We sell home appliances under our own brand, almost entirely online, and want a floor robot that vacuums and mops in one pass and finds its way by lidar.
Our buyers have hard floors, rugs, pets and low furniture, and one return costs us the margin on several sales.

1. Volume: 500,000 a year.
2. Factory cost: US$80 at most, without the dock.
3. It passes under furniture 105 mm above the floor, and turns on the spot between chair legs 400 mm apart. Soft bristles may touch.
4. It weighs no more than 3.7 kg empty.
5. It crosses 20 mm door sills, the most that barrier-free homes allow, with the mop fitted.
6. It travels at 0.25 m/s or more.
7. Suction is 2,100 Pa, rated power 33 W, and one charge gives 1.8 hours of cleaning.
8. It carries 0.3 kg of dust and water: at least 200 ml of dust and 150 ml of water. The owner empties both without turning the robot over.
9. Pet hair and grit must not stop the brush bearings.
10. It must not drive down stairs, and it must feel furniture with its whole front half.
11. It charges on the dock we already buy. This has two sprung contacts on its centre line, 35 and 63 mm above the floor, positive above, 20 V and 1.2 A, with a 38 kHz infrared beacon. The robot may arrive 25 mm off centre.
12. In its carton it survives an 800 mm drop, and nothing opens or comes loose when the parcel lies upside down.
13. The owner changes main brush, filter and mop without tools, and the battery with a screwdriver.

**Design reasoning**

## What the floor asks of the robot

I allow 3.27 kg for the robot and 0.3 kg for its load, so the floor carries 3.57 × 9.81 = 35 N. The wheels must drag a wet cloth, and the cloth needs some of that weight to clean. The weight therefore has to be shared out on purpose.

The hard cases are the 20 mm sill, the 105 mm height with a lidar on top, and 33 W for every drive together.

## Fitting lidar, box and blower under 105 mm

| Choice | Taken | Alternative, and why it loses |
|---|---|---|
| Outline | Round, 350 mm | A square front of the same width has corners 247 mm from the centre. It needs 495 mm to turn; the legs give 400. |
| Lidar's place | Behind the box | The lidar stack is 41.5 mm high. On a box top at 75 mm it reaches 116.5 mm. |
| Dust and water | One box, lifted out of the top | A rear drawer takes the wall that dock contacts, exhaust and mop grip need. |
| Mop | Dragged cloth | Turning pads add two gearmotors, when power and cost are already spent. |
| Wheel travel | Swing arm with the gears inside | On a vertical slide, motor and leads travel with the wheel, and the slide collects grit. |
| Lidar drive | Belt from a motor at the side | A motor on the axis fills the 20 mm bearing bore that the power coil and light link need. |

From front to rear come bumper, main board over battery, brush under the front of the box, then lidar with the blower beside it. The turret cap tops out at 94.5 mm.

## Wheels that press, but leave weight for the mop

Each wheel hangs on a 54 mm arm that pivots about its motor. A tension spring on a 36 mm lever gives 9 to 10 N at the wheel, so it pulls about 9.5 × 53.7 / 36 = 14 N. The two wheels carry about 19 N. Caster, brush and mop share the other 16 N, of which I estimate 3 to 5 N on the cloth. The wheel can drop 27 mm.

Three 4:1 stages give 64:1. The 5,300 rpm motor turns the wheel at 83 rpm, which is 0.29 m/s on a 33.5 mm radius. Rated torque is 0.13 N m, or 2 × 0.13 / 0.0335 = 7.8 N of push, against an estimated 3 N of cloth drag. At the 0.45 N m peak the axle gear's teeth take 0.45 / 0.0144 = 31 N.

Mating plastic gears are of unlike materials: acetal, then glass-filled nylon, then acetal. The middle of the wheel lies 1.5 mm from the end of the bush, so the 5 mm axle hardly bends.

## Getting over 20 mm

The bumper's foot is 21 mm up. Behind it the belly slopes at 38 degrees and lifts the nose. With about 8 N on the nose and friction of 0.3, that takes 8 × tan 55° = 11 N. The wet cloth adds 3 N, which makes 14 N, but at their resting load the tyres grip with only about 19 × 0.7 = 13 N. From a standstill the robot may slip. With a run-up its 0.5 × 3.57 × 0.29² = 0.15 J of motion covers the missing 1 N along the 16.5 mm ramp. The caster's fork then meets the sill at 45 degrees and asks for more push, while the arms press the tyres down harder as they drive, so this has to be tested.

Each wheel then needs 9.5 × 0.0307 = 0.29 N m to climb a sharp edge, if it carries only its usual 9.5 N. But the edge lies nearer the arm's pivot than the axle does, which raises that load, and on the stop the wheel also lifts part of the body. A wheel that meets the edge alone carries 9.5 × 53.7 / (53.7 - 30.7) = 22 N and needs 22 × 0.0307 = 0.68 N m. The 0.45 N m peak must rise above that, by raising the bridges' 0.65 A limit or by stronger motors, and whether motor and gears bear it has to be tested. Friction alone would need a coefficient of 2.3, so the tyre has lugs 1.6 mm deep to catch the edge. Six skids lift the mop plate's leading edge over the sill.

## Dirt path and hair

A 36 mm roller turns at 1,250 rpm through 8:1 gearing. Its rated 0.044 N m is 2.4 N at the bristle tips; I expect 1 to 2 N of drag on rugs. The V of the bristles leads dirt to an 11 × 52 mm throat in the middle.

The module floats about 5 mm up and 1 mm down. A silicone seal with a 0.6 mm rolling web joins it to the box. Felt washers guard both roller ends. The driven end has a sealed ball bearing, and the idle end runs in an acetal block that comes out with the roller.

Air passes an inlet flap, the filter and a duct to a bought 2,100 Pa blower. The side brush has a bought 50:1 gearmotor: 0.03 N m at 74 mm gives 0.4 N at the tips.

## Seeing, touching and docking

The lidar turns at 300 rpm on a 6804 bearing. The belt gives about 6:1, so the motor's 0.4 mN m becomes 2.4 before losses; I allow 2 for friction. The cap's three posts, each 6.5 mm wide, hide about 10 degrees apiece from the laser, and shade the receiver at other angles. The map fills these gaps as the robot turns.

The bumper slides 3.6 mm and yaws 0.6 degrees about a tongue at its nose, so a knock on one flank reaches that side's switch. The front cliff sensors look 30 degrees ahead and see the floor 24 mm before the trailing caster, which is about 83 ms at full speed. Just after reversing, while the caster still points forward, only 11 mm are left. With the wheels braked, stopping from full speed takes 0.15 / 13 = 12 mm, so after reversing the controller must keep to 0.1 m/s, from which it takes under 2 mm, until the caster has swung round. As planned now, a cliff only switches the drivers off, and coasting against 3 N of cloth drag takes 0.15 / 3 = 50 mm, so the bridges must brake instead. Two 70 mm wide strips meet the dock's contacts.

## Materials and processes at 500,000 a year

| Pieces | Material | Process, and what it asks |
|---|---|---|
| Chassis, shells, bumper, lid, mop plate | ABS | Injection moulding; 0.6° draft, slides kept few |
| Gear cases, lidar base and rotor, turret | PC-ABS | Injection moulding; short undrafted lands in the bearing seats |
| Box | PC, smoked to show its level | Injection moulding; tub and top welded in one plane |
| Gears, except the bought brass pinions | Acetal, PA6, PA6-GF30 | Injection moulding; webs cored |
| Caster fork; roller | PA6; acetal | Injection moulding |
| Tyre; side brush | TPE; TPU | Injection moulding, the brush over its tufts |
| Throat seal, inlet flap, filler plug | Silicone | Rubber moulding |
| Blades and lip; gaskets; cloth | EPDM; foam; fabric | Die cutting; flat shapes only |
| Axles, caster stem | Steel C10C | Cold heading; steps shrink away from the head |
| Charging strips; bumper springs | Brass C260; 301 steel | Stamping; constant strip width |
| Wheel springs | Spring steel | Coiling |

For cost, wheels, brush and lidar use brushed can motors. Gear case, gears and wheel are the same on both sides; of each wheel module only arm cover and hood are handed.

## Supply and leads

Four lithium cells give 14.8 V × 3.2 Ah = 47 Wh. Leads to the rear run over the wheel hoods, where a fence keeps them off spring and lever. The pack, pump and charging leads each have a plug of their own kind.

## Building and opening it

Caster, sensors and side drive go into the chassis first. Wheel arms, brush module, battery and bottom cover follow, then duct, blower, pump, lidar and board. Grille, top shell, turret and bumper close the body. Box, lid, rear panel, side brush and mop come last.

The box lifts out by its latch, and the filter pulls out by its ear. Two finger clips free the brush guard, and two squeeze clips free the mop. The battery takes five screws: one for the side brush, four for the cover, which also holds up the brush module's pivots.

## Check against the brief

The model that follows doesn't yet have the wheels' higher peak torque, their braking at a cliff, the larger pack or unlike roller ends, and each holds up its release.

- **Volume:** the processes suit it; every large piece is moulded. It means one robot every 63 s, day and night, and the tools and stations for that are still to be counted.
- **Cost:** not costed; a priced parts list, larger pack included, must show US$80 or less. Brushed motors, the dragged cloth, ABS and shared wheel parts serve it.
- **Height and turning:** met, 94.5 mm under 105, and a 357 mm circle, or 364 mm over the side brush's rubber arms, within 400.
- **Mass:** met, 3.27 of 3.7 kg, which leaves 0.43 kg for the larger pack and any heavier wheel motors.
- **Sill:** missed by the sum at the wheels' present peak torque; with more, to be tested. The bumper clears by 1 mm, and without a run-up the tyres may slip, so the controller must take one.
- **Speed:** met, 0.29 m/s against 0.25.
- **Suction:** met at the blower, rated 2,100 Pa; to be tested at the floor.
- **Power:** missed with everything at its rating. Blower 20, brush 8, lidar 2, side brush 1 and pump 0.5 W make 31.5; the wheels add 2.2 W of output, and the board comes on top. The controller must throttle the brush motor to hold 33 W; how much brushing this costs on rugs has to be tested.
- **Run time:** missed at rated power, where 47 / 33 gives 1.4 hours; at lower loads to be tested. 47 / 1.8 allows 26 W on average. The pack must hold 33 × 1.8 = 59.4 Wh. That takes 21 mm cells, two of which need 42 mm where brush and caster leave 38, so the layout there must change; weight and cost are still to be worked out.
- **Load and emptying:** met by estimate, about 220 ml of dust with the filter in and 175 ml of water against 200 and 150, lifted out from above.
- **Hair:** to be tested.
- **Stairs and touch:** missed at full speed until the wheels brake at a cliff; then to be tested. No cliff sensor looks behind, so the controller must let the robot reverse only over floor that it has just crossed. The bumper spans the front half up to 78 mm; an edge between there and 94.5 mm meets the turret, which has no switch; it needs one, or the controller must tell by the lidar that the robot stands still, as slipping tyres keep the encoders turning.
- **Dock:** met for contact height, 35 and 63 mm with positive above, and for 25 mm of offset, as the strips reach 35 mm to either side. The pack takes up to 17 of the dock's 24 W. Homing to be tested, since the beacon's receiver faces forward and the robot backs in; if it strays further, a receiver must go behind.
- **Parcel:** to be tested. Box and mop latch, but only two pairs of magnets hold the lid; their pull against its weight is to be worked out, and if it falls short the lid needs a catch. Under a plain lid the cleaning tool would have 3.5 mm of room to rise and rattle, so two ribs on the lid end 0.4 mm above the tool. They keep it in its pocket for as long as the lid stays shut.
- **Owner service:** met; brush, filter and mop come out by hand, the battery after five screws.

Three more weak spots stay open. The roller's ends are alike, so it can go in backwards and sweep dirt outward; its caps must differ. Some sensor plugs can be swapped, which gives wrong readings until the final test finds it; keys of their own would rule it out. There is no wall sensor, so the robot follows walls by lidar and touch; how closely has to be tested.

design.py (build123d, millimetres) builds the pieces and their assembly, and ends with product, the parts list, where each made piece names the folder of its shop programs. Its other words: bodies: what moves as one, the first standing still; joins: how the copies of a body hold; joints: a tree, each at 0 in the pose drawn; stops: copies that meet at the end of a range; couples: gears, screws, belts and cables; followers: pushed along until they touch; rolls: how it runs on the floor; springs: their two ends; cables: drawn only; order: each copy with the way it comes from, and how far; show: about six seconds of the product at work; along: threaded on before the wire is fixed; bends: pressed aside as the other moves; limbs: a latch, tab or flap that bends as part of its piece; yearly: how many are made in a year; spec: the ratings, loads, sizes and flows of such a product; drives: what moves each axis; tools: tool points with their payload. Part 1 of 5:

FILE: design.py
import math
from contextlib import contextmanager

from build123d import *

# Robot vacuum and mop with lidar. X is forward, Y left; the origin is on the floor under the middle of the body.

# Mouldings and screws
WALL, DECK_T, SHELL, DRAFT = 2, 2.5, 3, 0.6  # SHELL: the large mouldings
PRESS, FINE_PRESS, GLUE_PLAY, PLAY, LAND = 0.08, 0.06, 0.1, 0.2, 2.4  # LAND: the part of a seat that has no draft
PILOT, CLEAR, HEAD_ROOM, BOSS_D = 2.3, 3.2, 6.2, 7  # for 2.9 thread-forming screws
FINE_PILOT, FINE_CLEAR, FINE_HEAD_ROOM, FINE_BOSS_D = 1.7, 2.4, 4.7, 5  # for 2.2 thread-forming screws
PILOT_DEPTH, POST_CORE, MAGNET_SEAT_D, MAGNET_BOSS_D = 10, 4, 6 + GLUE_PLAY, 9.4
RUBBER_SQUEEZE, FOAM_SQUEEZE = 0.3, 0.7
RIDGE_H, RIDGE_TIP, RIDGE_SLOPE = 0.3, 0.24, 35  # energy directors of the ultrasonic welds, drawn before they melt down
SIDES = (1, -1)

# Body
BODY_R, HEIGHT, WALL_LEAN = 175, 94.5, 1.4
SKIRT_Z, SHOULDER_Z, DECK_Z, RIM_Z, LID_Z = 21, 74, 75, 78, 78.5
SHELL_END_X, DECK_FRONT_R, LEDGE_R, LEDGE_Z = -2, 155.5, 164.5, 71
LID_R, SEAM_X, SEAM = 161.5, -98, 1
BELLY_Z, BELLY_R, RAMP_R, ROOM_R = 10, 148, 164.5, 159.7  # the belly's edge is a ramp that takes a 20 mm sill
REAR_Z, STEP_X = 14, -50  # the floor steps up over the mop plate
FLANGE_Z, FLANGE_R, FLANK_RELIEF = 22.8, 171.4, 1.6  # the flange is narrower where the bumper's ends swing in
INNER_WALL, FRONT_WALL_R, FRONT_WALL_ANGLE, SIDE_WALL_R, SIDE_WALL_ANGLES = 2.9, 160, 52, 164, (87, 128)
RIB_T, RIB_H, RIB_XS, RIB_YS = 1.6, 9, (-112, -80), (-12, 12)
FLOOR_TOP, REAR_TOP, FLANGE_TOP, DECK_UNDER, LID_UNDER = BELLY_Z + SHELL, REAR_Z + SHELL, FLANGE_Z + WALL, DECK_Z - DECK_T, LID_Z - SHELL
REAR_SCREWS, REAR_SCREW_Z = [(x, s * y) for x, y in ((-104, 118), (-143, 40)) for s in SIDES], 68
FRONT_SCREWS, FRONT_SCREW_Z, SCREW_TUBE_D = [(137, s * 63) for s in SIDES], 63, 9.4
PANEL_PEGS, PEG_D = [(x, s * y) for x, y in ((-118, 68), (-133, 55)) for s in SIDES], 5
PANEL_HOOKS, PANEL_CATCH_Z = [(x, s * y, way) for x, y, way in ((-154, 14, -1), (-116, 104, 1)) for s in SIDES], 66

# Rear grille and charging strips
GRILLE_Y, GRILLE_TOP = 131.5, 68
GROOVE_ZS, GROOVE_H, GROOVE_END_Y, VENT_Y = [35 + 7 * k for k in range(5)], 3.8, 124, (51, 105)
STRIP_ZS, STRIP_HALF, STRIP_H, STRIP_T, STRIP_TAB = (GROOVE_ZS[0], GROOVE_ZS[-1]), 35, 4.5, 0.4, 4
STRIP_R, STRIP_BEND_R, STRIP_FOLD_X = 175, 0.5, -167.6

# Bumper
BUMPER_R, BUMPER_X, BUMPER_T, BUMPER_TRAVEL, BUMPER_YAW = 174, 3.5, 2.8, 3.6, 0.6
BAND_Z, BAND_OUT, BAND_ANGLE = (24, 33), 1.3, 88
WINDOW_Z, WINDOW_L, WINDOW_H, WINDOW_BEVEL, WINDOW_DEPTH = 49.5, 35, 9, 2.6, 1.5
BUMPER_GAP, BUMPER_GUIDE_R, BUMPER_GUIDE_W, BUMPER_PIVOT_X = 2.1, 164.5, 2.6, 169.5  # a tongue at the nose guides it
BUMPER_BOSS_R, BUMPER_BOSS_ANGLES, BUMPER_BOSS_D, BUMPER_BOSS_TOP = 168.6, (26, 54, 84), 5.6, 31
BUMPER_RIB_ANGLE, BUMPER_RIB_R, BUMP_SWITCH, BUMP_SWITCH_Z, COUNTERSINK_D = 69, 166.5, (125.7, 96), 30, 4.4
LEAF_X, LEAF_Y, LEAF_T, LEAF_H, LEAF_ROOT, LEAF_L, LEAF_ANGLE, LEAF_BEND_R = 163.4, 20, 0.3, 8, 5, 28, 5.2, 3

# Lid hinges, key, tool
HINGE_X, HINGE_Y, HINGE_Z, HINGE_W, HINGE_PIN_D, HINGE_PIN_L, LID_OPEN = -109, 87, 73, 12, 4, 3.5, 100
NECK_R, NECK_T, HINGE_HUB_R, HINGE_FOOT_X, HINGE_POCKET_X, HINGE_POCKET_Z = 12.5, 5.2, 2.2, -77, (-131.5, -74), 55
TAIL_L, TAIL_STOP, TAIL_POCKET_Z, LID_PAD_R, LID_PAD_ANGLE = 21, 5, 51, 148, 30
KEY_X, KEY_L, KEY_W, KEY_PITCH = 123, 35, 19, 19
KEY_SCREW_Y, KEY_SCREW_Z, KEY_ARM_T, KEY_BAR_W, KEY_GAP, KEY_TIP = 27, 68, 1.2, 8, 0.2, 1.1
TOOL_X, TOOL_Y, TOOL_Z = (72, 96), 43, 69
TOOL_RIBS, TOOL_RIB_SIZE = [(80, s * 28) for s in SIDES], (8, 1.2)  # under the lid; they keep the tool in its pocket

# Box and its well
BOX_X, BOX_Y, BOX_R, BOX_FRONT, BOX_T, BOX_SKIN = 45.5, 100.5, 8, 31, 2.2, 1.8
WELL_X, WELL_Y, WELL_SIDE_Z = 46.7, 101.2, 44
SHELF_Z, SLOPE_X = 55, (-11, 2.5)  # the hump over the brush
BOX_SHELF_Z, TANK_Z, TANK_Y, BOX_FOOT_Y = SHELF_Z + 1, 26, (5, 30), 90
WELD_Z, BOX_PEGS, BOX_RIB_Y = 59, [(26.7, s * 70) for s in SIDES], 60  # tub and top meet in one plane
GRIP_X, GRIP_Y, GRIP_Z, GRIP_LIP = -33, 28, 61.3, 3  # a fingertip hooks under the lip
FILTER_Y, FILTER_Z, FILTER_T, FILTER_RIM, FILTER_RIM_T = (-90, 4), (22, 56), 10, 1.2, 1
FILTER_EAR_W, FILTER_EAR_L, FILTER_NOTCH = 24, 8, (-39, 19)  # the ear that it is pulled by, and (x, z) of the finger notch behind this
MOUTH_X, MOUTH_Y, DOOR_Z, DOOR_SEAL_T, DOOR_SEAL_W = 24, (-93, 0.5), 72.6, 2, 3.4  # the dust room's mouth under the door
DOOR_AXIS, DOOR_OPEN, DOOR_LUG_Y, DOOR_NOSE_Y, DOOR_LUG_W, DOOR_PIN_L = (34.5, 72.5), 105, 94, 36, 8, 12
DOOR_CATCH_Y, DOOR_CATCH_W, DOOR_CATCH_Z, DOOR_CATCH_TIP = -50, 12, 63.8, 6
COLLAR_Z, INLET_FLAP_T, INLET_FLAP_Y, INLET_FLAP_OPEN = 60, 0.6, 28, 35
FILLER, FILLER_D, VALVE, VALVE_D = (68, 46), 14, (-28, 62), 9
LATCH_X, LATCH_Y, LATCH_T, LATCH_BARB, LATCH_PLAY, LATCH_TIP, BOX_LIFT = 45.6, 18.5, 1.2, 1, 0.5, 6.2, 70
FINGER_X, FINGER_Y, FINGER_Z, LATCH_NOTCH_X, LATCH_LIP_X = 66, 12, 63, 37, 50.5
BOX_MAGNET = (-30, 36)

# Gearing
MODULE, SHIFT, BACKLASH = 0.6, 0.3, 0.1
PINION_TEETH, WHEEL_TEETH, BRUSH_TEETH, ROLLER_TEETH = 12, 48, 36, 32
WHEEL_W, PINION_W, END_PLAY, PIN_D = 3.5, 5, 0.2, 2
GEAR_Z = 2.8  # the first wheel's face over the motor's
GEAR_STEP = WHEEL_W + 0.5
STAGE = MODULE * (PINION_TEETH + WHEEL_TEETH) / 2
MOTOR_HOLES, MOTOR_NOSE_D, MOTOR_NOSE_L, MOTOR_SHAFT_D = 17, 6.4, 1.6, 2  # RF-370

# Wheel modules
WHEEL_R, WHEEL_Y, TYRE_W, RIM_R, LUG_H, LUGS = 33.5, 120, 18, 28.5, 1.6, 24
TYRE_STRETCH, RIM_KEYS, RIM_KEY_H, RIM_KEY_W = 0.5, 8, 0.8, 8  # stretched on, the tread grows by 0.4
ARM_L, ARM_TILT, ARM_DROP, ARM_Y, ARM_R = 3 * STAGE, 6.5, 29, 130.5, 17.5
ARM_RISE = 1.6  # as drawn the arms are so far off their stops: the springs carry 9 to 10 N each, and the rest of the weight lies on caster and mop
PIVOT_X, PIVOT_Z = ARM_L * math.cos(math.radians(ARM_TILT)), WHEEL_R - ARM_L * math.sin(math.radians(ARM_TILT))
CASE_DEPTH = GEAR_Z + GEAR_STEP + WHEEL_W + PINION_W + 0.3
ARM_SCREWS, CUP_D, CUP_DEPTH = [(-9, 6.5), (-9, -6.5), (ARM_L + 21.3, 0)], 7.2, 2.2
SLEEVE_D, SLEEVE_L, STUB_D, AXLE_D, BUSH_D, BUSH_Z, BUSH_FLANGE = 28.4, 26.5, 8, 5, 8, (-8, 6), 1
GEAR_SEAT_D, AXLE_TIP_D, STEP_CONE = 4.4, 3.4, 0.6  # the knurled seat passes through the bush
LEVER_L, LEVER_W, LEVER_T, FIN_R, FIN_T, FIN_Y = 36, 8, 3, 32, 2, 136.5
HOOD_X, HOOD_Y, HOOD_Z, HOOD_TOP, HOOD_TALL_Y = (-40, 74), (107, 151), 55.5, 72.3, 133
HOOD_SCREWS, HOOD_EAR_T = [(-44, 128), (78, 136), (10, 155.5)], 3.4
SPRING_X, SPRING_Y, SPRING_D, SPRING_WIRE = -32, ARM_Y + CASE_DEPTH + WALL - LEVER_T / 2, 6.5, 0.7
SPRING_L, SPRING_Z = PIVOT_X - LEVER_W / 2 - SPRING_X, PIVOT_Z + LEVER_L
WHEEL_MOTOR_D, WHEEL_MOTOR_L, ENCODER_D, ENCODER_T, ENCODER_GAP, TERMINAL_R = 24.4, 30.8, 26, 1, 0.5, 9
ENCODER_BORE, ENCODER_LUG_D = 4, 1.4
# Omron D2F with hinge lever: its holes lie 1.5 from the base and 5 from the top, and it switches with the lever's tip 6.8 from them
SWITCH_L, SWITCH_BASE, SWITCH_TOP, SWITCH_H, SWITCH_HOLES, SWITCH_PILOT = 12.8, 1.5, 5, 5.8, 6.5, 1.5
FLAP_PIVOT, FLAP_L, FLAP_T, FLAP_FREE, FLAP_AT_BUMPER, FLAP_AT_DROP = (5.25, -5.6), 12.8, 0.3, 19, 16.6, 0.4
flap_reach = lambda angle: FLAP_PIVOT[0] + FLAP_L * math.sin(math.radians(angle)) + FLAP_T / 2
DROP_SWITCH, FENCE_Y = (PIVOT_X - FIN_T / 2 - flap_reach(FLAP_AT_DROP), 132.5), (141.1, 142.9)

# Caster
CASTER_X, CASTER_TRAIL, CASTER_R, CASTER_W, FORK_R, FORK_TOP, STEM_D, STEM_SEAT_D, STEM_TOP = 142, 6.5, 9, 13, 15.5, 30, 4, 3.5, 46
STEM_L, THRUST_D, THRUST_H = 24, 5.6, 0.5  # the fork bears on a narrow land round the stem; land and stem are greased

# Main brush
ROLLER_X, ROLLER_R, ROLLER_Y, CORE_R, CORE_BORE, SEAT_R, CHEVRON, BRISTLE_T, BLADE_T = 23, 18, (-80.3, 71.5), 10.5, 14, 8.3, 4, 2.4, 1.5
CAP_FLANGE, JOURNAL_D, JOURNAL_L, SQUARE, SQUARE_L = 1.2, 8, 3.6, 5, 3.7
TUNNEL_R, TUNNEL_Z, BRUSH_CASE_Y, BRUSH_SIDE_Y, BAY_Y, BAY_FRONT_X = 20, 5, 76.5, 90.1, 90.9, 82.2
BRUSH_TILT, FLOAT, SAG = 26, 6.5, 1.5
BRUSH_STAGE = MODULE * (PINION_TEETH + BRUSH_TEETH) / 2
FLOAT_L = 2 * BRUSH_STAGE + MODULE * (BRUSH_TEETH + ROLLER_TEETH) / 2
FLOAT_X, FLOAT_Z = ROLLER_X + FLOAT_L * math.cos(math.radians(BRUSH_TILT)), ROLLER_R + FLOAT_L * math.sin(math.radians(BRUSH_TILT))
BRUSH_CASE_R, BRUSH_CASE_DEPTH, STOP_PEG_D = (14.4, 12.9), GEAR_Z + WHEEL_W + PINION_W + 0.3, 4
BRUSH_LUGS, BLOCK_HALF, BLOCK_TOP = [(15, 41), (48.2, 8.5)], 8, 26
THROAT_X, THROAT_Y, THROAT_TOP = (12, 23), 26, 45
SEAL_BORE, SEAL_WEB, SPIGOT_H, SPIGOT_T = 5, 0.6, 2.5, 1.5  # the box's spigot enters the throat seal's rim, and holds it open against the suction
GUARD_X, GUARD_RAMP, GUARD_HOOK_YS, GUARD_CATCH_Z = (-3.5, 60.5), (9, 6.3), (-68, 45), 16
GUARD_CLIP_X, GUARD_CLIP_Y, GUARD_CLIP_Z, GUARD_FINGER_Y, GUARD_CLIP_TIP = 48.5, 11, 22, 8, 4.6
BRUSH_MOTOR_D, BRUSH_MOTOR_L, BRUSH_MOTOR_HOLES, BRUSH_NOSE, BRUSH_SHAFT_D = 27.7, 38, 16, (10, 2.4), 2.3  # RS-385
ROLLER_BEARING_D, ROLLER_BEARING_BORE, ROLLER_BEARING_W, ROLLER_BEARING_Z = 21, 12, 5, 1.4  # 6801, sealed
FELT_D, FELT_T = 20, 1

# Side brush
SIDE, SIDE_R, SIDE_ARM_R, SIDE_ANGLE, SIDE_Z, SIDE_DROOP, SIDE_RELIEF_R = (101, -106), 74, 36, -28, 9, 10, 26
SIDE_MOTOR, SIDE_SCREWS, SIDE_BOX_Z, SIDE_SQUARE, SIDE_SQUARE_Z = (109, -88), [(94, -122), (125, -78)], 25, 4.5, (9.5, 15)

# Lidar and turret
LIDAR_X, TURRET_R, TURRET_SKIRT_Z, TURRET_GAP_R, TURRET_RING_R, TURRET_POST_W = -100, 41.5, 87, 48, 46.8, 6.5
TURRET_POSTS, TURRET_POST_R, TURRET_BLEND_R, RECESS_Z = (60, 180, 300), (38.6, 41.3), 2.5, 71
TURRET_SCREWS = [(LIDAR_X + x, s * y) for x, y in ((41, 30), (-22, 47)) for s in SIDES]
ROTOR_R, ROTOR_TOP, ROTOR_SCREW_R, WINDOW_WAY = 34, 90, 27.5, 45
LIDAR_Z, LIDAR_RIM_Z, LIDAR_BASE_R, LIDAR_MOTOR_Y = 53, 67, 35.5, 52
LIDAR_SCREWS = [(LIDAR_X + sx * 33.5, sy * 23.5) for sx in SIDES for sy in SIDES]
BEARING_D, BEARING_BORE, BEARING_W = 32, 20, 7  # 6804
ROTOR_Z, BELT_Z, BELT_D, BELT_SEAT_R, PULLEY_R = 63, 65.7, 2, 30, 4.2
INDEX_R, INDEX_TEETH, HEAD_Z, BEAM_Z, LASER_Y = 25, 15, 72, 83.5, 15
HEAD_SCREWS, LINK_SCREWS, LINK_Z = [(-12, s * 18) for s in SIDES], [(s * 16, -22) for s in SIDES], 48

# Fan, pump, supply and sensors
FAN, FAN_R, FAN_Z, FAN_TOP, FAN_INLET_D, FAN_EAR_Z = (-98, -74), 35, 28.5, 47, 30, 36
FAN_SCREWS = [(-104, -34), (-78, -109), (-127, -46)]
DUCT_X, DUCT_TOP, PLENUM_TOP, PLENUM_R, DUCT_SCREWS = (-60, -50.2), 60.5, 27, 28, [(-65, 9), (-63, -105)]
DUCT_Z, FAN_PLATE_T = REAR_TOP + 1, 1.6
PUMP, PUMP_Z, PUMP_SCREWS, OUTLET = (-84, 104), 22, [(-100, 104), (-68, 104)], (-87, 40)
NOZZLE_PITCH, NOZZLE_D = 6, 0.3
NOZZLE_XS = [NOZZLE_PITCH * (k - 1.5) for k in range(4)]
SPEAKER_ANGLE, SPEAKER_R, SPEAKER_SIZE = 152, 148, (7, 30, 22)
PACK_X, PACK_SIZE, PACK_BAY_Y, PACK_BAY_TOP, PACK_LEAD = 103.2, (37, 135, 19.5), 68, 29.8, (106, 58)
PACK_SOCKET = (14.9, 11.5, 7)  # JST XH, five ways, side entry, with its plug
COVER_T, COVER_SCREWS, COVER_CUP_D, COVER_CUP_Z = 2.5, [(x, s * y) for x, y in ((89, 76), (132, 26)) for s in SIDES], 9, 13.5
BOARD_X, BOARD_Y, BOARD_CORNER, BOARD_Z, BOARD_T, TACT_H = (87, 151), 73, (120, 34), 50, 1.6, 5
BOARD_SCREWS = [(x, s * y) for x, y in ((93, 46), (116, 18)) for s in SIDES]
CLIFFS, CLIFF_SIZE, CLIFF_Z = [(x, s * y) for x, y in ((148, 37.5), (82, 114)) for s in SIDES], (8, 18, 9), 20.5
CLIFF_EAR, CLIFF_EAR_Z, CLIFF_TILT, CLIFF_WINDOW = 13, CLIFF_Z + 5, 30, 8.5  # the front pair looks ahead, and sees the floor 24.5 before the caster; the side pair looks straight down, past the side brush's hub
DOCK_SIZE, DOCK_SCREW, HALL_SIZE, HALLS = (10, 22, 10), (153, -23), (10, 8, 4), [(-106, 0), BOX_MAGNET]

# Mop
MOP_R, MOP_X, MOP_CORNER_R, MOP_RIM_Z, CLOTH_T = 174, (-162, STEP_X - PLAY), 18, 12.5, 2
MOP_GRIP_X, MOP_GRIP_Y, MOP_GRIP_Z = -173, 20, (6.5, 20)
CLIP_Y, CLIP_Z, CLIP_ROOT_X, CLIP_ARM_Y, CLIP_PRONG_Y, CLIP_BARB = 27.5, (8.7, 19), -130, (12, 15), (20, 23), 1.2
CLIP_PEGS, CATCH_X = [(CLIP_ROOT_X + x, sum(CLIP_ARM_Y) / 2) for x in (4, 12)], -156.8
TONGUE_Y, TONGUE_W, TONGUE_TIP_W, TONGUE_L, TONGUE_Z, TAPE_YS, TAPE_SIZE = 112, 12, 6, 9, 12, (-56, 56), (25, 60, 0.6)
DRIP_YS, MOP_RIB_T, MOP_RIB_X, MOP_RIB_YS = (40, -40, -115, 115), 1.4, -82, (16, 50, 78, 106, 118)
HEM_X, HEM_Y, HEM_D, HEM_T, HEM_FLAP, HEM_SLOT = -54.4, 138, 3, 0.6, 8, 1.4  # the cord along the cloth's leading edge
SKIDS, SKID_PITCH, SKID_L, SKID_TOP, SKID_LAND = 6, 52, 10, BELLY_Z - 0.4, 0.8  # ramps that lift the plate's leading edge over a sill
CLIP_BACK_X, CLIP_TIP, MOP_PULL = MOP_GRIP_X + WALL + 0.9, 3.8, 150


# Sketches

def polar(r, angle, x=0, y=0):
    return x + r * math.cos(math.radians(angle)), y + r * math.sin(math.radians(angle))


def closed(edges):
    face = Face(Wire(edges))
    return face if face.normal_at().Z > 0 else Face(Wire([e.reversed() for e in reversed(edges)]))


def outline(*corners):
    """A polygon; a corner (x, y, r) is rounded."""
    points, spans, edges = [Vector(*c[:2]) for c in corners], [], []
    for k, (corner, p) in enumerate(zip(corners, points)):
        if len(corner) < 3 or not corner[2]:
            spans.append([p])
            continue
        u, v = (points[k - 1] - p).normalized(), (points[(k + 1) % len(points)] - p).normalized()
        half, r = math.acos(u.dot(v)) / 2, corner[2]
        spans.append([p + u * (r / math.tan(half)), p + (u + v).normalized() * (r / math.sin(half) - r), p + v * (r / math.tan(half))])
    for span, following in zip(spans, spans[1:] + spans[:1]):
        if len(span) == 3:
            edges.append(Edge.make_three_point_arc(*span))
        if (span[-1] - following[0]).length > 1e-6:
            edges.append(Edge.make_line(span[-1], following[0]))
    return closed(edges)


def rect(x0, x1, y0, y1, r=0):
    (x0, x1), (y0, y1) = sorted((x0, x1)), sorted((y0, y1))
    return outline((x0, y0, r), (x1, y0, r), (x1, y1, r), (x0, y1, r))


def around(at, length, width, r=0):
    return rect(at[0] - length / 2, at[0] + length / 2, at[1] - width / 2, at[1] + width / 2, r)


def disc(d, at=(0, 0)):
    return Face(Wire.make_circle(d / 2, Plane((*at, 0))))


def discs(d, places):
    return [disc(d, at) for at in places]


def hull(p, r1, q, r2):
    """Two circles and their tangents."""
    way = math.degrees(math.atan2(q[1] - p[1], q[0] - p[0]))
    spread = math.degrees(math.acos((r1 - r2) / math.dist(p, q)))
    a, b, c, d = polar(r1, way - spread, *p), polar(r2, way - spread, *q), polar(r2, way + spread, *q), polar(r1, way + spread, *p)
    return closed([Edge.make_line(a, b), Edge.make_three_point_arc(b, polar(r2, way, *q), c), Edge.make_line(c, d), Edge.make_three_point_arc(d, polar(r1, way + 180, *p), a)])


def slot(p, q, d):
    return hull(p, d / 2, q, d / 2)


def sector(r0, r1, a0, a1, x=0):
    inner, outer = ([polar(r, a, x) for a in (a0, (a0 + a1) / 2, a1)] for r in (r0, r1))
    return closed([Edge.make_line(inner[0], outer[0]), Edge.make_three_point_arc(*outer), Edge.make_line(outer[2], inner[2]), Edge.make_three_point_arc(*inner[::-1])])


def section(*corners):
    """An outline of (r, z) corners, to revolve about Z."""
    return Plane.XZ * outline(*corners)


def gear(teeth, shift, turn=0):
    """Involute spur teeth, 20 degrees; turn, in pitches, sets the first tooth off +X."""
    pressure, pitch_r = math.radians(20), MODULE * teeth / 2
    base, root, tip = pitch_r * math.cos(pressure), pitch_r + MODULE * (shift - 1.25), pitch_r + MODULE * (shift + 1)
    involute = lambda r: math.tan(a := math.acos(min(base / r, 1))) - a
    thick = MODULE * (math.pi / 2 + 2 * shift * math.tan(pressure)) - BACKLASH / 2
    half = lambda r: math.degrees(thick / (2 * pitch_r) + involute(pitch_r) - involute(r))
    start, edges = max(base, root), []
    for k in range(teeth):
        a = (k + turn) * 360 / teeth
        up, down = ([polar(r, a + s * half(r)) for r in (start, (start + tip) / 2, tip)] for s in (-1, 1))
        foot = [polar(root, a - half(start)), polar(root, a + half(start)), polar(root, a + 360 / teeth - half(start))]
        edges += [Edge.make_line(foot[0], up[0])] if start > root else []
        edges += [Edge.make_three_point_arc(*up), Edge.make_line(up[2], down[2]), Edge.make_three_point_arc(*down[::-1])]
        edges += [Edge.make_line(down[0], foot[1])] if start > root else []
        edges.append(Edge.make_line(foot[1], foot[2]))
    return closed(edges)


def bent(start, heading, thickness, *moves):
    """The edge view of a strip: moves are lengths, and (angle, radius) bends, along its middle."""
    p, left, right = start, [], []
    side = lambda at, way, s: polar(s * thickness / 2, way + 90, *at)
    for move in moves:
        if isinstance(move, tuple):
            angle, r = move[0], math.copysign(move[1], move[0])
            centre = polar(r, heading + 90, *p)
            stations = [(polar(r, heading - 90 + angle * f, *centre), heading + angle * f) for f in (0, 0.5, 1)]
        else:
            stations = [(p, heading), (polar(move, heading, *p), heading)]
        left.append([side(*s, 1) for s in stations])
        right.append([side(*s, -1) for s in stations])
        p, heading = stations[-1]
    spans = [*right, [right[-1][-1], left[-1][-1]], *(s[::-1] for s in left[::-1]), [left[0][0], right[0][0]]]
    return closed([Edge.make_line(*s) if len(s) == 2 else Edge.make_three_point_arc(*s) for s in spans])


# Features

ALONG_X, ALONG_Y = Plane.YZ, Plane.XZ  # sketches in (y, z) and in (x, z)


def prism(sketch, start, end, draft=0, on=Plane.XY):
    """The sketch extruded from start to end, narrowing toward end by the draft."""
    start, end = (-start, -end) if on is ALONG_Y else (start, end)
    faces = [f for s in (sketch if isinstance(sketch, list) else [sketch]) for f in s.faces()]
    solids = [Solid.extrude_taper(f, (0, 0, abs(end - start)), draft) if draft else Solid.extrude(f, (0, 0, abs(end - start))) for f in faces]
    return [on.location * Pos(0, 0, start) * (s if end > start else s.mirror(Plane.XY)) for s in solids]


groups = []


@contextmanager
def feature_group():
    """The pads in the block are added in one step, and then its pockets are cut in one."""
    groups.append({Mode.ADD: [], Mode.SUBTRACT: []})
    yield
    for mode, solids in groups.pop().items():
        if solids:
            add(solids, mode=mode)


def feature(solids, mode):
    if groups:
        groups[-1][mode] += solids
    else:
        add(solids, mode=mode)


def pad(sketch, start, end, draft=0, on=Plane.XY):
    feature(prism(sketch, start, end, draft, on), Mode.ADD)


def pocket(sketch, start, end, draft=0, on=Plane.XY):
    feature(prism(sketch, start, end, draft, on), Mode.SUBTRACT)


def seat(d, at, floor, mouth, draft=2, on=Plane.XY):
    """A bore that grips on a straight land and opens toward its mouth."""
    land = floor + math.copysign(LAND, mouth - floor)
    pocket(disc(d, at), floor, land, on=on)
    pocket(disc(d + 2 * abs(mouth - land) * math.tan(math.radians(draft)), at), mouth, land, draft, on)


def pilots(places, mouth, floor, on=Plane.XY):
    """Drafted holes for the small screws."""
    pocket(discs(FINE_PILOT + lean(mouth - floor), places), mouth, floor, DRAFT, on)


def ridge(x, y, way):
    """The section of an energy director that stands on (x, y) and points along that angle."""
    tip = RIDGE_TIP / 2
    foot = tip + (RIDGE_H + 0.1) * math.tan(math.radians(RIDGE_SLOPE))
    return Pos(x, y) * Rot(0, 0, way) * outline((-0.1, -foot), (RIDGE_H, -tip), (RIDGE_H, tip), (-0.1, foot))


def trim(sketch, start, end, on=Plane.XY):
    add(prism(sketch, start, end, 0, on), mode=Mode.INTERSECT)


def lean(height):
    """What the draft takes off a side over this height."""
    return abs(height) * math.tan(math.radians(DRAFT))


def wall_r(foot_r, z):
    return foot_r - WALL_LEAN * (z - SKIRT_Z) / (SHOULDER_Z - SKIRT_Z)


def wall_ring(inner, outer, x=0):
    """What lies between two radii that lean like the side wall."""
    low, high = SKIRT_Z - 5, SHOULDER_Z
    face = section((wall_r(inner, low), low), (wall_r(outer, low), low), (wall_r(outer, high), high), (wall_r(inner, high), high))
    return Pos(x, 0) * Rot(0, 0, 90) * Solid.revolve(face, 360, Axis.Z)


def along_float(distance, across=0):
    """(x, z) of a point on the brush module, from its pivot toward the roller."""
    return polar(across, 90 + BRUSH_TILT, *polar(distance, 180 + BRUSH_TILT, FLOAT_X, FLOAT_Z))


BRUSH_PINS = [along_float(BRUSH_STAGE), along_float(2 * BRUSH_STAGE)]
BRUSH_COVER_SCREWS = [along_float(-8.5), along_float(36, 17.5)]
BRUSH_MOTOR_SCREWS = [along_float(0, s * BRUSH_MOTOR_HOLES / 2) for s in SIDES]
BUMPER_BOSSES = [polar(BUMPER_BOSS_R, s * a, BUMPER_X) for a in BUMPER_BOSS_ANGLES for s in SIDES]
LID_PADS = [polar(LID_PAD_R, s * LID_PAD_ANGLE) for s in SIDES]
CLIFF_SCREWS = [(x, y - CLIFF_EAR) for x, y in CLIFFS]
KEYS = [(KEY_X + s * KEY_PITCH / 2, 0) for s in SIDES]
KEY_SCREWS, KEY_FOOT = [(x, KEY_SCREW_Y) for x, _ in KEYS], KEY_SCREW_Z - KEY_ARM_T
ROTOR_SCREWS = [polar(ROTOR_SCREW_R, a) for a in (60, 180, 300)]
HOOD_POSTS = [(x, s * y) for s in SIDES for x, y in HOOD_SCREWS]
DOCK_Z = WINDOW_Z - DOCK_SIZE[2] / 2
POSTS = [([DOCK_SCREW], DOCK_Z), (REAR_SCREWS, REAR_SCREW_Z), (LIDAR_SCREWS, LIDAR_Z), (BOARD_SCREWS, BOARD_Z), (FAN_SCREWS, FAN_EAR_Z), (HOOD_POSTS, PIVOT_Z), (SIDE_SCREWS, SIDE_BOX_Z)]
LOW_POSTS = [(PUMP_SCREWS, PUMP_Z + 4), (DUCT_SCREWS, PLENUM_TOP - WALL)]
SPEAKER_AT = Rot(0, 0, SPEAKER_ANGLE) * Pos(SPEAKER_R, 0)
SWITCH_EYES = [(0, s * SWITCH_HOLES / 2) for s in SIDES]
BUMP_SCREWS = [[(BUMP_SWITCH[0], s * BUMP_SWITCH[1] + y) for _, y in SWITCH_EYES] for s in SIDES]
DROP_SCREWS = [(DROP_SWITCH[0], DROP_SWITCH[1] + y) for _, y in SWITCH_EYES]


# Chassis and shell

def belly(inset):
    """The dish's outside, or with an inset its room."""
    top, r = FLANGE_TOP + bool(inset), RAMP_R - (RAMP_R - ROOM_R) * inset / SHELL
    with BuildPart() as part:
        revolve(section((0, BELLY_Z + inset), (BELLY_R - inset / 3, BELLY_Z + inset), (r, FLANGE_Z), (r + 0.1, top), (0, top)), Axis.Z)
        pad(rect(CATCH_X - SHELL + inset, -140, inset - 32, 32 - inset), top, REAR_Z + inset, DRAFT)
        pocket(rect(-BODY_R, STEP_X + inset, -BODY_R, BODY_R), 0, REAR_Z + inset)
    return part.part


def brush_bay(inset):
    """The hump over the brush, or with an inset the bay under it."""
    foot, top = SLOPE_X[0] + inset * 1.05, SLOPE_X[1] + inset * 0.75
    with BuildPart() as part:
        pad(rect(foot - 5, BAY_FRONT_X + WALL - inset, -BAY_Y - WALL + inset, BAY_Y + WALL - inset), BELLY_Z, SHELF_Z + inset, DRAFT)
        roof = [(WELL_X + WALL, SHELF_Z - inset), (WELL_X + WALL, SHELF_Z + inset), (100, SHELF_Z + inset)] if inset else [(76, SHELF_Z), (100, 10)]
        trim(outline((foot - 0.6, BELLY_Z), (top, SHELF_Z - inset, 4 - inset), *roof, (101, BELLY_Z)), -BODY_R, BODY_R, ALONG_Y)
    return part.part


def hood_plan(inset, side=1):
    return rect(HOOD_X[0] + inset, HOOD_X[1] - inset, side * (HOOD_Y[0] + inset), side * (HOOD_Y[1] - inset), 4 - inset)


def hood_ears(width, side=1):
    """From each of the hood's screws to its wall."""
    nearest = lambda value, span: min(max(value, span[0] - 2), span[1] + 2)
    return [slot((x, side * y), (nearest(x, HOOD_X), side * nearest(y, HOOD_Y)), width) for x, y in HOOD_SCREWS]


def pack_plan(out):
    return around((PACK_X, 0), PACK_SIZE[0] + 1 + 2 * out, 2 * (PACK_BAY_Y + out), 1 + out)


def seal_plan(out):
    """The suction throat's section, grown by out."""
    return rect(THROAT_X[0] - out, THROAT_X[1] + out, -THROAT_Y - out, THROAT_Y + out, 2 + out)


def floor_ribs():
    """They stiffen the rear floor, and tie the wells to the wall."""
    half = RIB_T / 2
    ribs = [rect(-BELLY_R, DUCT_X[0] - 11, y - half, y + half) for y in RIB_YS] + [rect(x - half, x + half, -28, y) for x, y in zip(RIB_XS, (108, 31))]
    return ribs + [rect(x - half, x + half, s * (HOOD_Y[1] - 1), s * (ROOM_R - 1.5)) for x in (-20, -2) for s in SIDES]


def curved_wall(r, start, end):
    """A wall on the flange that carries the deck; its faces and ends are drafted."""
    top = LEDGE_Z - WALL
    taper = lean(top - FLANGE_TOP)
    ring = Rot(0, 0, 180) * Solid.revolve(section((r, FLANGE_TOP), (r + INNER_WALL, FLANGE_TOP), (r + INNER_WALL - taper, top), (r + taper, top)), 360, Axis.Z)
    wedge = outline(polar(r / 2, start), *(polar(2 * r, a) for a in (start, (start + end) / 2, end)), polar(r / 2, end))
    return (ring & prism(wedge, FLANGE_TOP, top, DRAFT)[0]).solid()


def bumper_notch(angle):
    """The room that a boss of the bumper sweeps in the flange; the ends of the two hindmost notches are the stops."""
    half, (x, y) = BUMPER_BOSS_D / 2, polar(BUMPER_BOSS_R, angle, BUMPER_X)
    swing = (BUMPER_PIVOT_X - x) * math.radians(BUMPER_YAW)
    if angle == max(BUMPER_BOSS_ANGLES):
        return rect(x - half - BUMPER_TRAVEL, x + half, y - half - swing - 0.3, BODY_R, 0.3)
    inward, along = polar(BUMPER_TRAVEL, angle)
    return Pos(BUMPER_X, 0) * Rot(0, 0, angle) * rect(BUMPER_BOSS_R - half - inward - 0.6, BODY_R + 4, -half - 0.6, along + half + 0.6, 2)


def flange_plan():
    rear, front = rect(-BODY_R, SHELL_END_X, -BODY_R, BODY_R), rect(SHELL_END_X, BODY_R, -BODY_R, BODY_R)
    return (disc(2 * FLANGE_R) & rear) + (disc(2 * (FLANGE_R - FLANK_RELIEF), (FLANK_RELIEF, 0)) & front)


def cliff_windows(out=0):
    """They reach forward, to let the slanting beams out."""
    return [rect(x - CLIFF_SIZE[0] / 2 + 1 - out, x + CLIFF_WINDOW + out, y - CLIFF_SIZE[1] / 2 + 1 - out, y + CLIFF_SIZE[1] / 2 - 1 + out) for x, y in CLIFFS]


def outlet_plan(d, at=OUTLET):
    return slot((at[0] + NOZZLE_XS[0], at[1]), (at[0] + NOZZLE_XS[-1], at[1]), d)


def prong_windows():
    """They flare toward the rear, to gather the mop clips' prongs."""
    back, y0, y1 = CATCH_X - SHELL - 0.5, CLIP_PRONG_Y[0] - 3, CLIP_PRONG_Y[1] + PLAY
    return [outline((back, s * y0), (CATCH_X + 0.1, s * y0), (CATCH_X + 0.1, s * y1), (CATCH_X - 1, s * y1), (back, s * (y1 + 1.6))) for s in SIDES]


def make_chassis():
    cup_r, collar = FORK_R + 0.8, lean(PIVOT_Z - BELLY_Z)
    stop_x = BRUSH_PINS[1][0]
    stop_top = FLOAT_Z - 2 * BRUSH_STAGE * math.sin(math.radians(BRUSH_TILT - FLOAT)) + STOP_PEG_D / 2
    with BuildPart() as part:
        add(belly(0))
        pad(flange_plan(), FLANGE_Z, FLANGE_TOP)
        add(belly(SHELL), mode=Mode.SUBTRACT)
        # wells, bays and posts rise from the floor
        add(brush_bay(0))
        with feature_group():
            pad(pack_plan(WALL), BELLY_Z, PACK_BAY_TOP + WALL, DRAFT)
            pad([hood_plan(-collar, s) for s in SIDES], BELLY_Z, PIVOT_Z, DRAFT)
            pad([ear for s in SIDES for ear in hood_ears(BOSS_D + 1, s)], BELLY_Z, PIVOT_Z, DRAFT)
            pad(rect(PACK_X + 20, CASTER_X - 12, -12, 12), BELLY_Z, PACK_BAY_TOP + WALL, DRAFT)
            pad(slot(DOCK_SCREW, polar(FRONT_WALL_R + 1, math.degrees(math.atan2(*DOCK_SCREW[::-1]))), 2.6), BELLY_Z, DOCK_Z - 0.5, DRAFT)
            pad(floor_ribs(), BELLY_Z, REAR_TOP + RIB_H, DRAFT)
            for places, top in POSTS + LOW_POSTS:
                pad(discs(BOSS_D + 2 * lean(top - BELLY_Z), places), BELLY_Z, top, DRAFT)
            pad(discs(SCREW_TUBE_D + 2 * lean(FRONT_SCREW_Z), FRONT_SCREWS), BELLY_Z, FRONT_SCREW_Z, DRAFT)
            pad(discs(COVER_CUP_D + 4, COVER_SCREWS), BELLY_Z, COVER_CUP_Z + WALL, DRAFT)
            pad(discs(BOSS_D, COVER_SCREWS), BELLY_Z, COVER_CUP_Z + 9, DRAFT)
            pad(disc(16, SIDE), BELLY_Z, SIDE_BOX_Z, DRAFT)
            pad([around(at, CLIFF_SIZE[0] + 3.4, CLIFF_SIZE[1] + 3.4, 1) for at in CLIFFS], BELLY_Z, CLIFF_EAR_Z, DRAFT)
            pad(cliff_windows(2.7), BELLY_Z, CLIFF_Z + WALL, DRAFT)
            pad(SPEAKER_AT * around((0, 0), SPEAKER_SIZE[0] + 3.4, SPEAKER_SIZE[1] + 3.4, 1), BELLY_Z, REAR_TOP + 5, DRAFT)
            pad(around(HALLS[0], HALL_SIZE[0] + 3, HALL_SIZE[1] + 3, 1), BELLY_Z, REAR_TOP + 3)
            pad([around(HALLS[1], HALL_SIZE[0] + 3, HALL_SIZE[1] + 3, 1), disc(13, VALVE)], BELLY_Z, FLOOR_TOP + 3)
            pad(outlet_plan(9), BELLY_Z, REAR_TOP + 3)
            pad(discs(FINE_BOSS_D + 0.4, CLIFF_SCREWS), BELLY_Z, CLIFF_EAR_Z, DRAFT)
            pad(disc(2 * (cup_r + WALL) + 0.4, (CASTER_X, 0)), BELLY_Z, FORK_TOP + WALL, DRAFT)
            pad([slot(*pair, FINE_BOSS_D) for pair in BUMP_SCREWS], BELLY_Z, BUMP_SWITCH_Z, DRAFT)
            pad([rect(LEAF_X - 5, LEAF_X - 1, s * (LEAF_Y - 4), s * (LEAF_Y + 4)) for s in SIDES], BELLY_Z, FLANGE_TOP + LEAF_H, DRAFT)
        under = Solid.make_box(400, 400, FLANGE_Z, Plane((-200, -200, 0))) - belly(0)
        add(under, mode=Mode.SUBTRACT)
        with feature_group():
            pad(disc(STEM_D + 5, (CASTER_X, 0)), FORK_TOP, STEM_TOP, DRAFT)
            feature([curved_wall(SIDE_WALL_R - INNER_WALL, *sorted(s * a for a in SIDE_WALL_ANGLES)) for s in SIDES], Mode.ADD)
            # the wall behind the bumper, with pads for its springs and gaps for its switches
            feature([curved_wall(FRONT_WALL_R, -FRONT_WALL_ANGLE, FRONT_WALL_ANGLE)], Mode.ADD)
            pad([rect(LEAF_X - 2, LEAF_X, s * (LEAF_Y - 3.7), s * (LEAF_Y + 3.7)) for s in SIDES], FLANGE_TOP, FLANGE_TOP + LEAF_H)
            pocket([Rot(0, 0, s * 37) * rect(ROOM_R - 2, RAMP_R, -14, 14) for s in SIDES], DECK_Z, BUMP_SWITCH_Z, DRAFT)
            pocket(around((FRONT_WALL_R, 0), 10, DOCK_SIZE[1] + 1), DECK_Z, DOCK_Z, DRAFT)
            pocket(discs(FINE_PILOT, [(s * LEAF_Y, FLANGE_TOP + LEAF_H / 2) for s in SIDES]), LEAF_X - 7, LEAF_X + 1, on=ALONG_X)
            notches = prism([bumper_notch(a) for a in BUMPER_BOSS_ANGLES], SKIRT_Z, FLANGE_TOP)
            feature(notches + [notch.mirror(Plane.XZ) for notch in notches], Mode.SUBTRACT)
            pocket(rect(BUMPER_X + BUMPER_GUIDE_R - BUMPER_TRAVEL - 0.4, BODY_R, -BUMPER_GUIDE_W / 2 - PLAY, BUMPER_GUIDE_W / 2 + PLAY), SKIRT_Z, FLANGE_TOP)
        add(brush_bay(WALL), mode=Mode.SUBTRACT)
        with feature_group():
            # bays, open from below
            pocket(pack_plan(0), BELLY_Z, PACK_BAY_TOP, DRAFT)
            pocket([hood_plan(WALL - collar, s) for s in SIDES], BELLY_Z, PIVOT_Z, DRAFT)
            pocket(disc(2 * cup_r + 0.4, (CASTER_X, 0)), BELLY_Z, FORK_TOP, DRAFT)
            pocket(seal_plan(6), SHELF_Z - WALL, SHELF_Z)
            pocket(around(PACK_LEAD, PACK_SOCKET[0] + 4, PACK_SOCKET[1] + 4, 2), PACK_BAY_TOP, PACK_BAY_TOP + WALL)
            # bearings of the wheel arms and of the brush module
            for s in SIDES:
                pocket(disc(SLEEVE_D + PLAY, (PIVOT_X, PIVOT_Z)), s * (HOOD_Y[0] - 1), s * (HOOD_Y[0] + 3), on=ALONG_Y)
                pocket(disc(STUB_D + PLAY, (PIVOT_X, PIVOT_Z)), s * (HOOD_Y[1] - 3), s * (HOOD_Y[1] + 1), on=ALONG_Y)
                pocket(hull((FLOAT_X, FLOAT_Z), (STUB_D + PLAY) / 2, (FLOAT_X, 0), STUB_D / 2 + 0.6), s * (BAY_Y - 1), s * (BAY_Y + WALL + 0.2), on=ALONG_Y)
            pocket(outline((stop_x - 4.3, BELLY_Z), (stop_x + 3.3, BELLY_Z), (stop_x + 3, stop_top), (stop_x - 4, stop_top)), BAY_Y - 1, BAY_Y + WALL + 0.2, on=ALONG_Y)
            # holes and seats
            for places, top in POSTS:
                pocket(discs(POST_CORE + 2 * lean(top - BELLY_Z), places), BELLY_Z, top - PILOT_DEPTH, DRAFT)
            for places, top in POSTS + LOW_POSTS:
                pocket(discs(PILOT, places), BELLY_Z, top)
            pocket(discs(HEAD_ROOM + 2 * lean(FRONT_SCREW_Z), FRONT_SCREWS), BELLY_Z, FRONT_SCREW_Z - WALL, DRAFT)
            pocket(discs(CLEAR, FRONT_SCREWS) + [disc(STEM_D + 0.15, (CASTER_X, 0))] + discs(PILOT, COVER_SCREWS), BELLY_Z, FRONT_SCREW_Z)
            pocket(discs(COVER_CUP_D + 0.4, COVER_SCREWS), BELLY_Z, COVER_CUP_Z, DRAFT)
            pocket(disc(12.3, SIDE), BELLY_Z, SIDE_BOX_Z, DRAFT)
            pocket([around(at, CLIFF_SIZE[0] + 0.4, CLIFF_SIZE[1] + 0.4) for at in CLIFFS], CLIFF_EAR_Z, CLIFF_Z, DRAFT)
            pilots(CLIFF_SCREWS, CLIFF_EAR_Z, CLIFF_EAR_Z - 5.3)
            pocket(discs(SWITCH_PILOT, sum(BUMP_SCREWS, [])), BUMP_SWITCH_Z, BUMP_SWITCH_Z - 5)
            pocket(cliff_windows(), BELLY_Z, CLIFF_Z, DRAFT)
            pocket(SPEAKER_AT * around((0, 0), SPEAKER_SIZE[0] + PLAY, SPEAKER_SIZE[1] + PLAY), REAR_TOP, REAR_TOP + 5)
            pocket(around(HALLS[0], HALL_SIZE[0] + PLAY, HALL_SIZE[1] + PLAY), REAR_TOP, REAR_TOP + 3)
            pocket([around(HALLS[1], HALL_SIZE[0] + PLAY, HALL_SIZE[1] + PLAY), disc(10 + GLUE_PLAY, VALVE)], FLOOR_TOP, FLOOR_TOP + 3)
            pocket(outlet_plan(5 + GLUE_PLAY), REAR_Z, REAR_TOP + 3)
            # windows for the mop plate's tongues and clips, with ramps that lift them home
            pocket([around((STEP_X + SHELL / 2, s * TONGUE_Y), SHELL, TONGUE_W + 2 * PLAY) for s in SIDES], BELLY_Z, REAR_Z)
            pocket([around((STEP_X + (SHELL + TONGUE_L) / 2, s * TONGUE_Y), TONGUE_L - SHELL + 2 * PLAY, TONGUE_W + 2 * PLAY) for s in SIDES], TONGUE_Z, FLOOR_TOP)
            pocket(prong_windows(), REAR_Z, CLIP_Z[1] + 0.5)
            for s in SIDES:
                ledge = STEP_X + SHELL
                pocket(outline((ledge, TONGUE_Z - 1), (ledge + 2.5, TONGUE_Z), (ledge, TONGUE_Z)), s * TONGUE_Y - TONGUE_W / 2 - PLAY, s * TONGUE_Y + TONGUE_W / 2 + PLAY, on=ALONG_Y)
                pocket(outline((CATCH_X, REAR_Z + 1), (CATCH_X + 3.5, REAR_TOP), (CATCH_X, REAR_TOP)), s * (CLIP_PRONG_Y[0] - 3), s * (CLIP_PRONG_Y[1] + PLAY), on=ALONG_Y)
    return part.part


def wall_section(r, wall, inner, rim_w=9.2):
    """Side wall and rim, from the rim's inner corners round to them."""
    top = r - WALL_LEAN
    return section(inner[0], (top - rim_w, RIM_Z, 1.5), (top - 4, RIM_Z, 4), (top, SHOULDER_Z, 5), (r, SKIRT_Z), (r - wall, SKIRT_Z), (top - wall, SHOULDER_Z - 0.8, 3), (top - 4.8, RIM_Z - WALL, 2), *inner[1:])


def well_plan(out):
    return rect(-WELL_X - out, WELL_X + out, -WELL_Y - out, WELL_Y + out, BOX_R + 0.7 + out)


def recess_plan(out):
    """The turret's seat in the deck."""
    ears = [slot((LIDAR_X + 0.8 * (x - LIDAR_X), 0.8 * y), (x, y), 9 + 2 * out) for x, y in TURRET_SCREWS[2:]]
    return disc(2 * (TURRET_RING_R + 0.5 + out), (LIDAR_X, 0)) + ears + rect(LIDAR_X + 10, -54 + out, -35 - out, 35 + out, 4 + out)


def hinge_pockets(out):
    """(plan, floor) of the pockets for the goose necks, and of the deeper ones whose front wall stops their tails."""
    stop = HINGE_X + TAIL_STOP + lean(DECK_Z - HINGE_Z + TAIL_L - 1.5)
    return [(rect(x0 - out, x1 + out, s * (HINGE_Y - half - out), s * (HINGE_Y + half + out), 0.5 + out), floor - out) for s in SIDES
            for x0, x1, half, floor in ((HINGE_X, HINGE_POCKET_X[1], HINGE_W / 2 + 0.5, HINGE_POCKET_Z), (HINGE_POCKET_X[0], stop, HINGE_W / 2 + 0.5, TAIL_POCKET_Z))]


def air_window():
    return rect(FILTER_Y[0] + 3, FILTER_Y[1] - 3, FILTER_Z[0] + 3, FILTER_Z[1] - 3, 2)


def tool_plan(out):
    return outline((TOOL_X[0] - out, -TOOL_Y - out, 2 + out), (TOOL_X[1] + out, -TOOL_Y - out, 2 + out), (TOOL_X[1] + out, TOOL_Y + out, 8 + out), (TOOL_X[0] - out, TOOL_Y + out, 8 + out))


def finger_plan(out):
    """The recess ahead of the box's latch."""
    return outline((WELL_X - 1, -FINGER_Y - out), (FINGER_X + out, -FINGER_Y - out, 2 + out), (FINGER_X + out, FINGER_Y + out, 2 + out), (WELL_X - 1, FINGER_Y + out))


def key_plan(out):
    return slot((KEY_X - (KEY_L - KEY_W) / 2, 0), (KEY_X + (KEY_L - KEY_W) / 2, 0), KEY_W + 2 * out)

def deck_front():
    with BuildPart() as part:
        revolve(section((0, DECK_UNDER), (DECK_FRONT_R - WALL, DECK_UNDER), (DECK_FRONT_R - WALL + 0.3, LEDGE_Z - WALL), (LEDGE_R, LEDGE_Z - WALL), (LEDGE_R, LEDGE_Z), (DECK_FRONT_R + 0.3, LEDGE_Z), (DECK_FRONT_R, DECK_Z, 1), (0, DECK_Z)), Axis.Z)
        trim(rect(SHELL_END_X, BODY_R, -BODY_R, BODY_R), 0, HEIGHT)
        pad([rect(SHELL_END_X - WALL, SHELL_END_X, s * (DECK_FRONT_R - WALL), s * (LEDGE_R - 1.5)) for s in SIDES], DECK_UNDER, LEDGE_Z - WALL)
    return part.part


def make_top_shell():
    with BuildPart() as part:
        revolve(wall_section(BODY_R, SHELL, [(LID_R + 0.6, DECK_Z), (LID_R + 3.8, RIM_Z - WALL), (LID_R + 1.5, DECK_UNDER), (0, DECK_UNDER), (0, DECK_Z)]), Axis.Z)
        trim(rect(-BODY_R - 1, SHELL_END_X, -BODY_R - 1, BODY_R + 1), 0, HEIGHT)
        add(deck_front())
        pocket(outline((-GRILLE_Y - 0.8, 0), (GRILLE_Y + 0.8, 0), (GRILLE_Y + 0.2, GRILLE_TOP + 0.2), (-GRILLE_Y - 0.2, GRILLE_TOP + 0.2)), -BODY_R - 1, -100, on=ALONG_X)
        # the well: its rear wall reaches the floor, its other walls clear the drives
        pad(well_plan(WALL), DECK_Z, REAR_TOP, DRAFT)
        pocket(outline((-38, 0), (-37, WELL_SIDE_Z), (30, WELL_SIDE_Z), (31, SHELF_Z + 1), (60, SHELF_Z + 1), (60, 0)), -WELL_Y - 3, WELL_Y + 3, on=ALONG_Y)
        # recesses and bosses
        with feature_group():
            pad(recess_plan(WALL), RECESS_Z - WALL, DECK_UNDER)
            for plan, floor in hinge_pockets(WALL):
                pad(plan, DECK_Z, floor, DRAFT)
            pad([around((HINGE_X, s * HINGE_Y), HINGE_PIN_D + 4, HINGE_W + 2 * HINGE_PIN_L + 4, 1) for s in SIDES], DECK_Z, HINGE_Z - HINGE_PIN_D / 2 - 1.5, DRAFT)
            pad(tool_plan(WALL), DECK_Z, TOOL_Z - WALL, DRAFT)
            pad(finger_plan(WALL), DECK_Z, FINGER_Z - WALL, DRAFT)
            pad(discs(SCREW_TUBE_D, REAR_SCREWS), DECK_Z, REAR_SCREW_Z, DRAFT)
            pad(discs(BOSS_D, FRONT_SCREWS), DECK_Z, FRONT_SCREW_Z, DRAFT)
            pad(discs(FINE_BOSS_D, KEY_SCREWS), DECK_Z, KEY_SCREW_Z, DRAFT)
            pad(discs(FINE_BOSS_D, TURRET_SCREWS), RECESS_Z, RECESS_Z - 6, DRAFT)
            pad(discs(PEG_D + 3, PANEL_PEGS), DECK_Z, DECK_Z - 5, DRAFT)
            pad([rect(x + way * 2.5, x + way * 4.3, y - 4, y + 4) for x, y, way in PANEL_HOOKS], DECK_UNDER, PANEL_CATCH_Z, DRAFT)
            pad(discs(MAGNET_BOSS_D, LID_PADS), DECK_UNDER, DECK_Z - 4)
            pocket(well_plan(0), DECK_Z, REAR_TOP, DRAFT)
            pocket(recess_plan(0), DECK_Z, RECESS_Z)
            for plan, floor in hinge_pockets(0):
                pocket(plan, DECK_Z, floor, DRAFT)
            for s in SIDES:
                pocket(slot((HINGE_X, HINGE_Z), (HINGE_X, LID_Z), HINGE_PIN_D + PLAY), s * HINGE_Y - HINGE_W / 2 - HINGE_PIN_L - 0.3, s * HINGE_Y + HINGE_W / 2 + HINGE_PIN_L + 0.3, on=ALONG_Y)
            pocket(tool_plan(0), DECK_Z, TOOL_Z, DRAFT)
            pocket(finger_plan(0), DECK_Z, FINGER_Z, DRAFT)
            pocket(rect(WELL_X - 2, WELL_X + WALL + 0.4, -LATCH_Y - 1, LATCH_Y + 1), SHELF_Z, DECK_UNDER, DRAFT)
            pocket(key_plan(5), DECK_Z, DECK_Z - 0.6, 60)
            # openings and holes
            pocket([disc(2 * ROTOR_R + 4, (LIDAR_X, 0)), key_plan(0.45), *discs(PEG_D + 0.1, PANEL_PEGS), *(around(at, 5, 6) for at in PANEL_HOOKS)], RECESS_Z - 3, DECK_Z)
            pocket(discs(MAGNET_SEAT_D, LID_PADS), DECK_Z - 4, DECK_Z - 1)
            pocket(discs(HEAD_ROOM, REAR_SCREWS), DECK_Z, REAR_SCREW_Z + WALL, DRAFT)
            pocket(discs(CLEAR, REAR_SCREWS), REAR_SCREW_Z, DECK_Z)
            pocket(discs(PILOT, FRONT_SCREWS), FRONT_SCREW_Z, DECK_UNDER + 1)
            pocket(discs(FINE_PILOT, KEY_SCREWS), KEY_SCREW_Z, KEY_SCREW_Z + 5.8)
            pocket(discs(FINE_PILOT, TURRET_SCREWS), RECESS_Z - 6, RECESS_Z)
            pocket(air_window(), -WELL_X - 3, -WELL_X + 2, on=ALONG_X)
            pocket([hull((y, REAR_TOP + 4), 4, (y, 0), 4.4) for y in (VALVE[1], BOX_MAGNET[1])], -WELL_X - 3, -WELL_X + 2, on=ALONG_X)
    return part.part


def make_grille():
    with BuildPart() as part:
        inner, top_r = BODY_R - SHELL - 0.4, wall_r(BODY_R, GRILLE_TOP)
        revolve(section((inner, SKIRT_Z), (BODY_R, SKIRT_Z + 0.1), (top_r, GRILLE_TOP - 0.1), (wall_r(inner, GRILLE_TOP), GRILLE_TOP)), Axis.Z)
        trim(outline((-100, -GRILLE_Y - 0.15), (-100, GRILLE_Y + 0.15), (-BODY_R - 1, GRILLE_Y - 0.9), (-BODY_R - 1, 0.9 - GRILLE_Y)), 0, HEIGHT)
        # tongues behind the top shell, and the groove that takes the chassis' flange
        frame = rect(-GRILLE_Y - 3, GRILLE_Y + 3, FLANGE_TOP + PLAY, GRILLE_TOP + 3) - rect(-GRILLE_Y + 2, GRILLE_Y - 2, 0, GRILLE_TOP - 2)
        add(prism(frame, -BODY_R - 1, -100, on=ALONG_X)[0] & wall_ring(BODY_R - SHELL - 1.8, BODY_R - SHELL - 0.15))
        lips = [rect(-y, y, z0, z1) for y, z0, z1 in ((100, SKIRT_Z, FLANGE_Z - 0.1), (100, FLANGE_TOP + 0.1, FLANGE_TOP + 1.7))]
        add([lip & wall_ring(FLANGE_R - 1.3, BODY_R - 1) for lip in prism(lips, -BODY_R, -100, on=ALONG_X)])
        # five grooves that run out toward the ends, open over the fan and the speaker
        for z in GROOVE_ZS:
            spans = [(-GROOVE_END_Y, GROOVE_END_Y)] if z not in STRIP_ZS else [(s * (STRIP_HALF + 7), s * GROOVE_END_Y) for s in SIDES]
            lens = []
            for y0, y1 in spans:
                taper = math.copysign(18, y1)
                inner = [(y0 + taper, z + GROOVE_H / 2), (y0, z + 0.5), (y0, z - 0.5), (y0 + taper, z - GROOVE_H / 2)] if y0 == -y1 else [(y0, z + GROOVE_H / 2, 1.5), (y0, z - GROOVE_H / 2, 1.5)]
                lens.append(outline(*inner, (y1 - taper, z - GROOVE_H / 2), (y1, z - 0.5), (y1, z + 0.5), (y1 - taper, z + GROOVE_H / 2)))
            add([cut & wall_ring(BODY_R - 0.2, BODY_R + 6, 1.4) for cut in prism(lens, -BODY_R - 1, -100, on=ALONG_X)], mode=Mode.SUBTRACT)
        pocket([rect(s * VENT_Y[0], s * VENT_Y[1], z - GROOVE_H / 2 + 0.1, z + GROOVE_H / 2 - 0.1) for z in GROOVE_ZS for s in SIDES], -BODY_R - 1, -100, on=ALONG_X)
        # seats of the charging strips
        for z in STRIP_ZS:
            shift = strip_shift(z)
            land = prism(slot((-STRIP_HALF - 1, z), (STRIP_HALF + 1, z), 8), -BODY_R - 2, -100, on=ALONG_X)[0]
            add(land & Solid.make_cylinder(STRIP_R, HEIGHT, Plane((shift, 0, 0))) - wall_ring(0.1 + WALL_LEAN, BODY_R - 1.5))
            pad([around((s * (STRIP_HALF - 3), z), 4.8, STRIP_H + 1) for s in SIDES], shift + STRIP_FOLD_X - 3, shift + STRIP_FOLD_X - STRIP_T / 2, on=ALONG_X)
            pocket([rect(s * (STRIP_HALF - 0.9), s * (STRIP_HALF + 0.3), z - STRIP_H / 2 - 0.1, z + STRIP_H / 2 + 0.1) for s in SIDES], -BODY_R - 2, -100, on=ALONG_X)
    return part.part
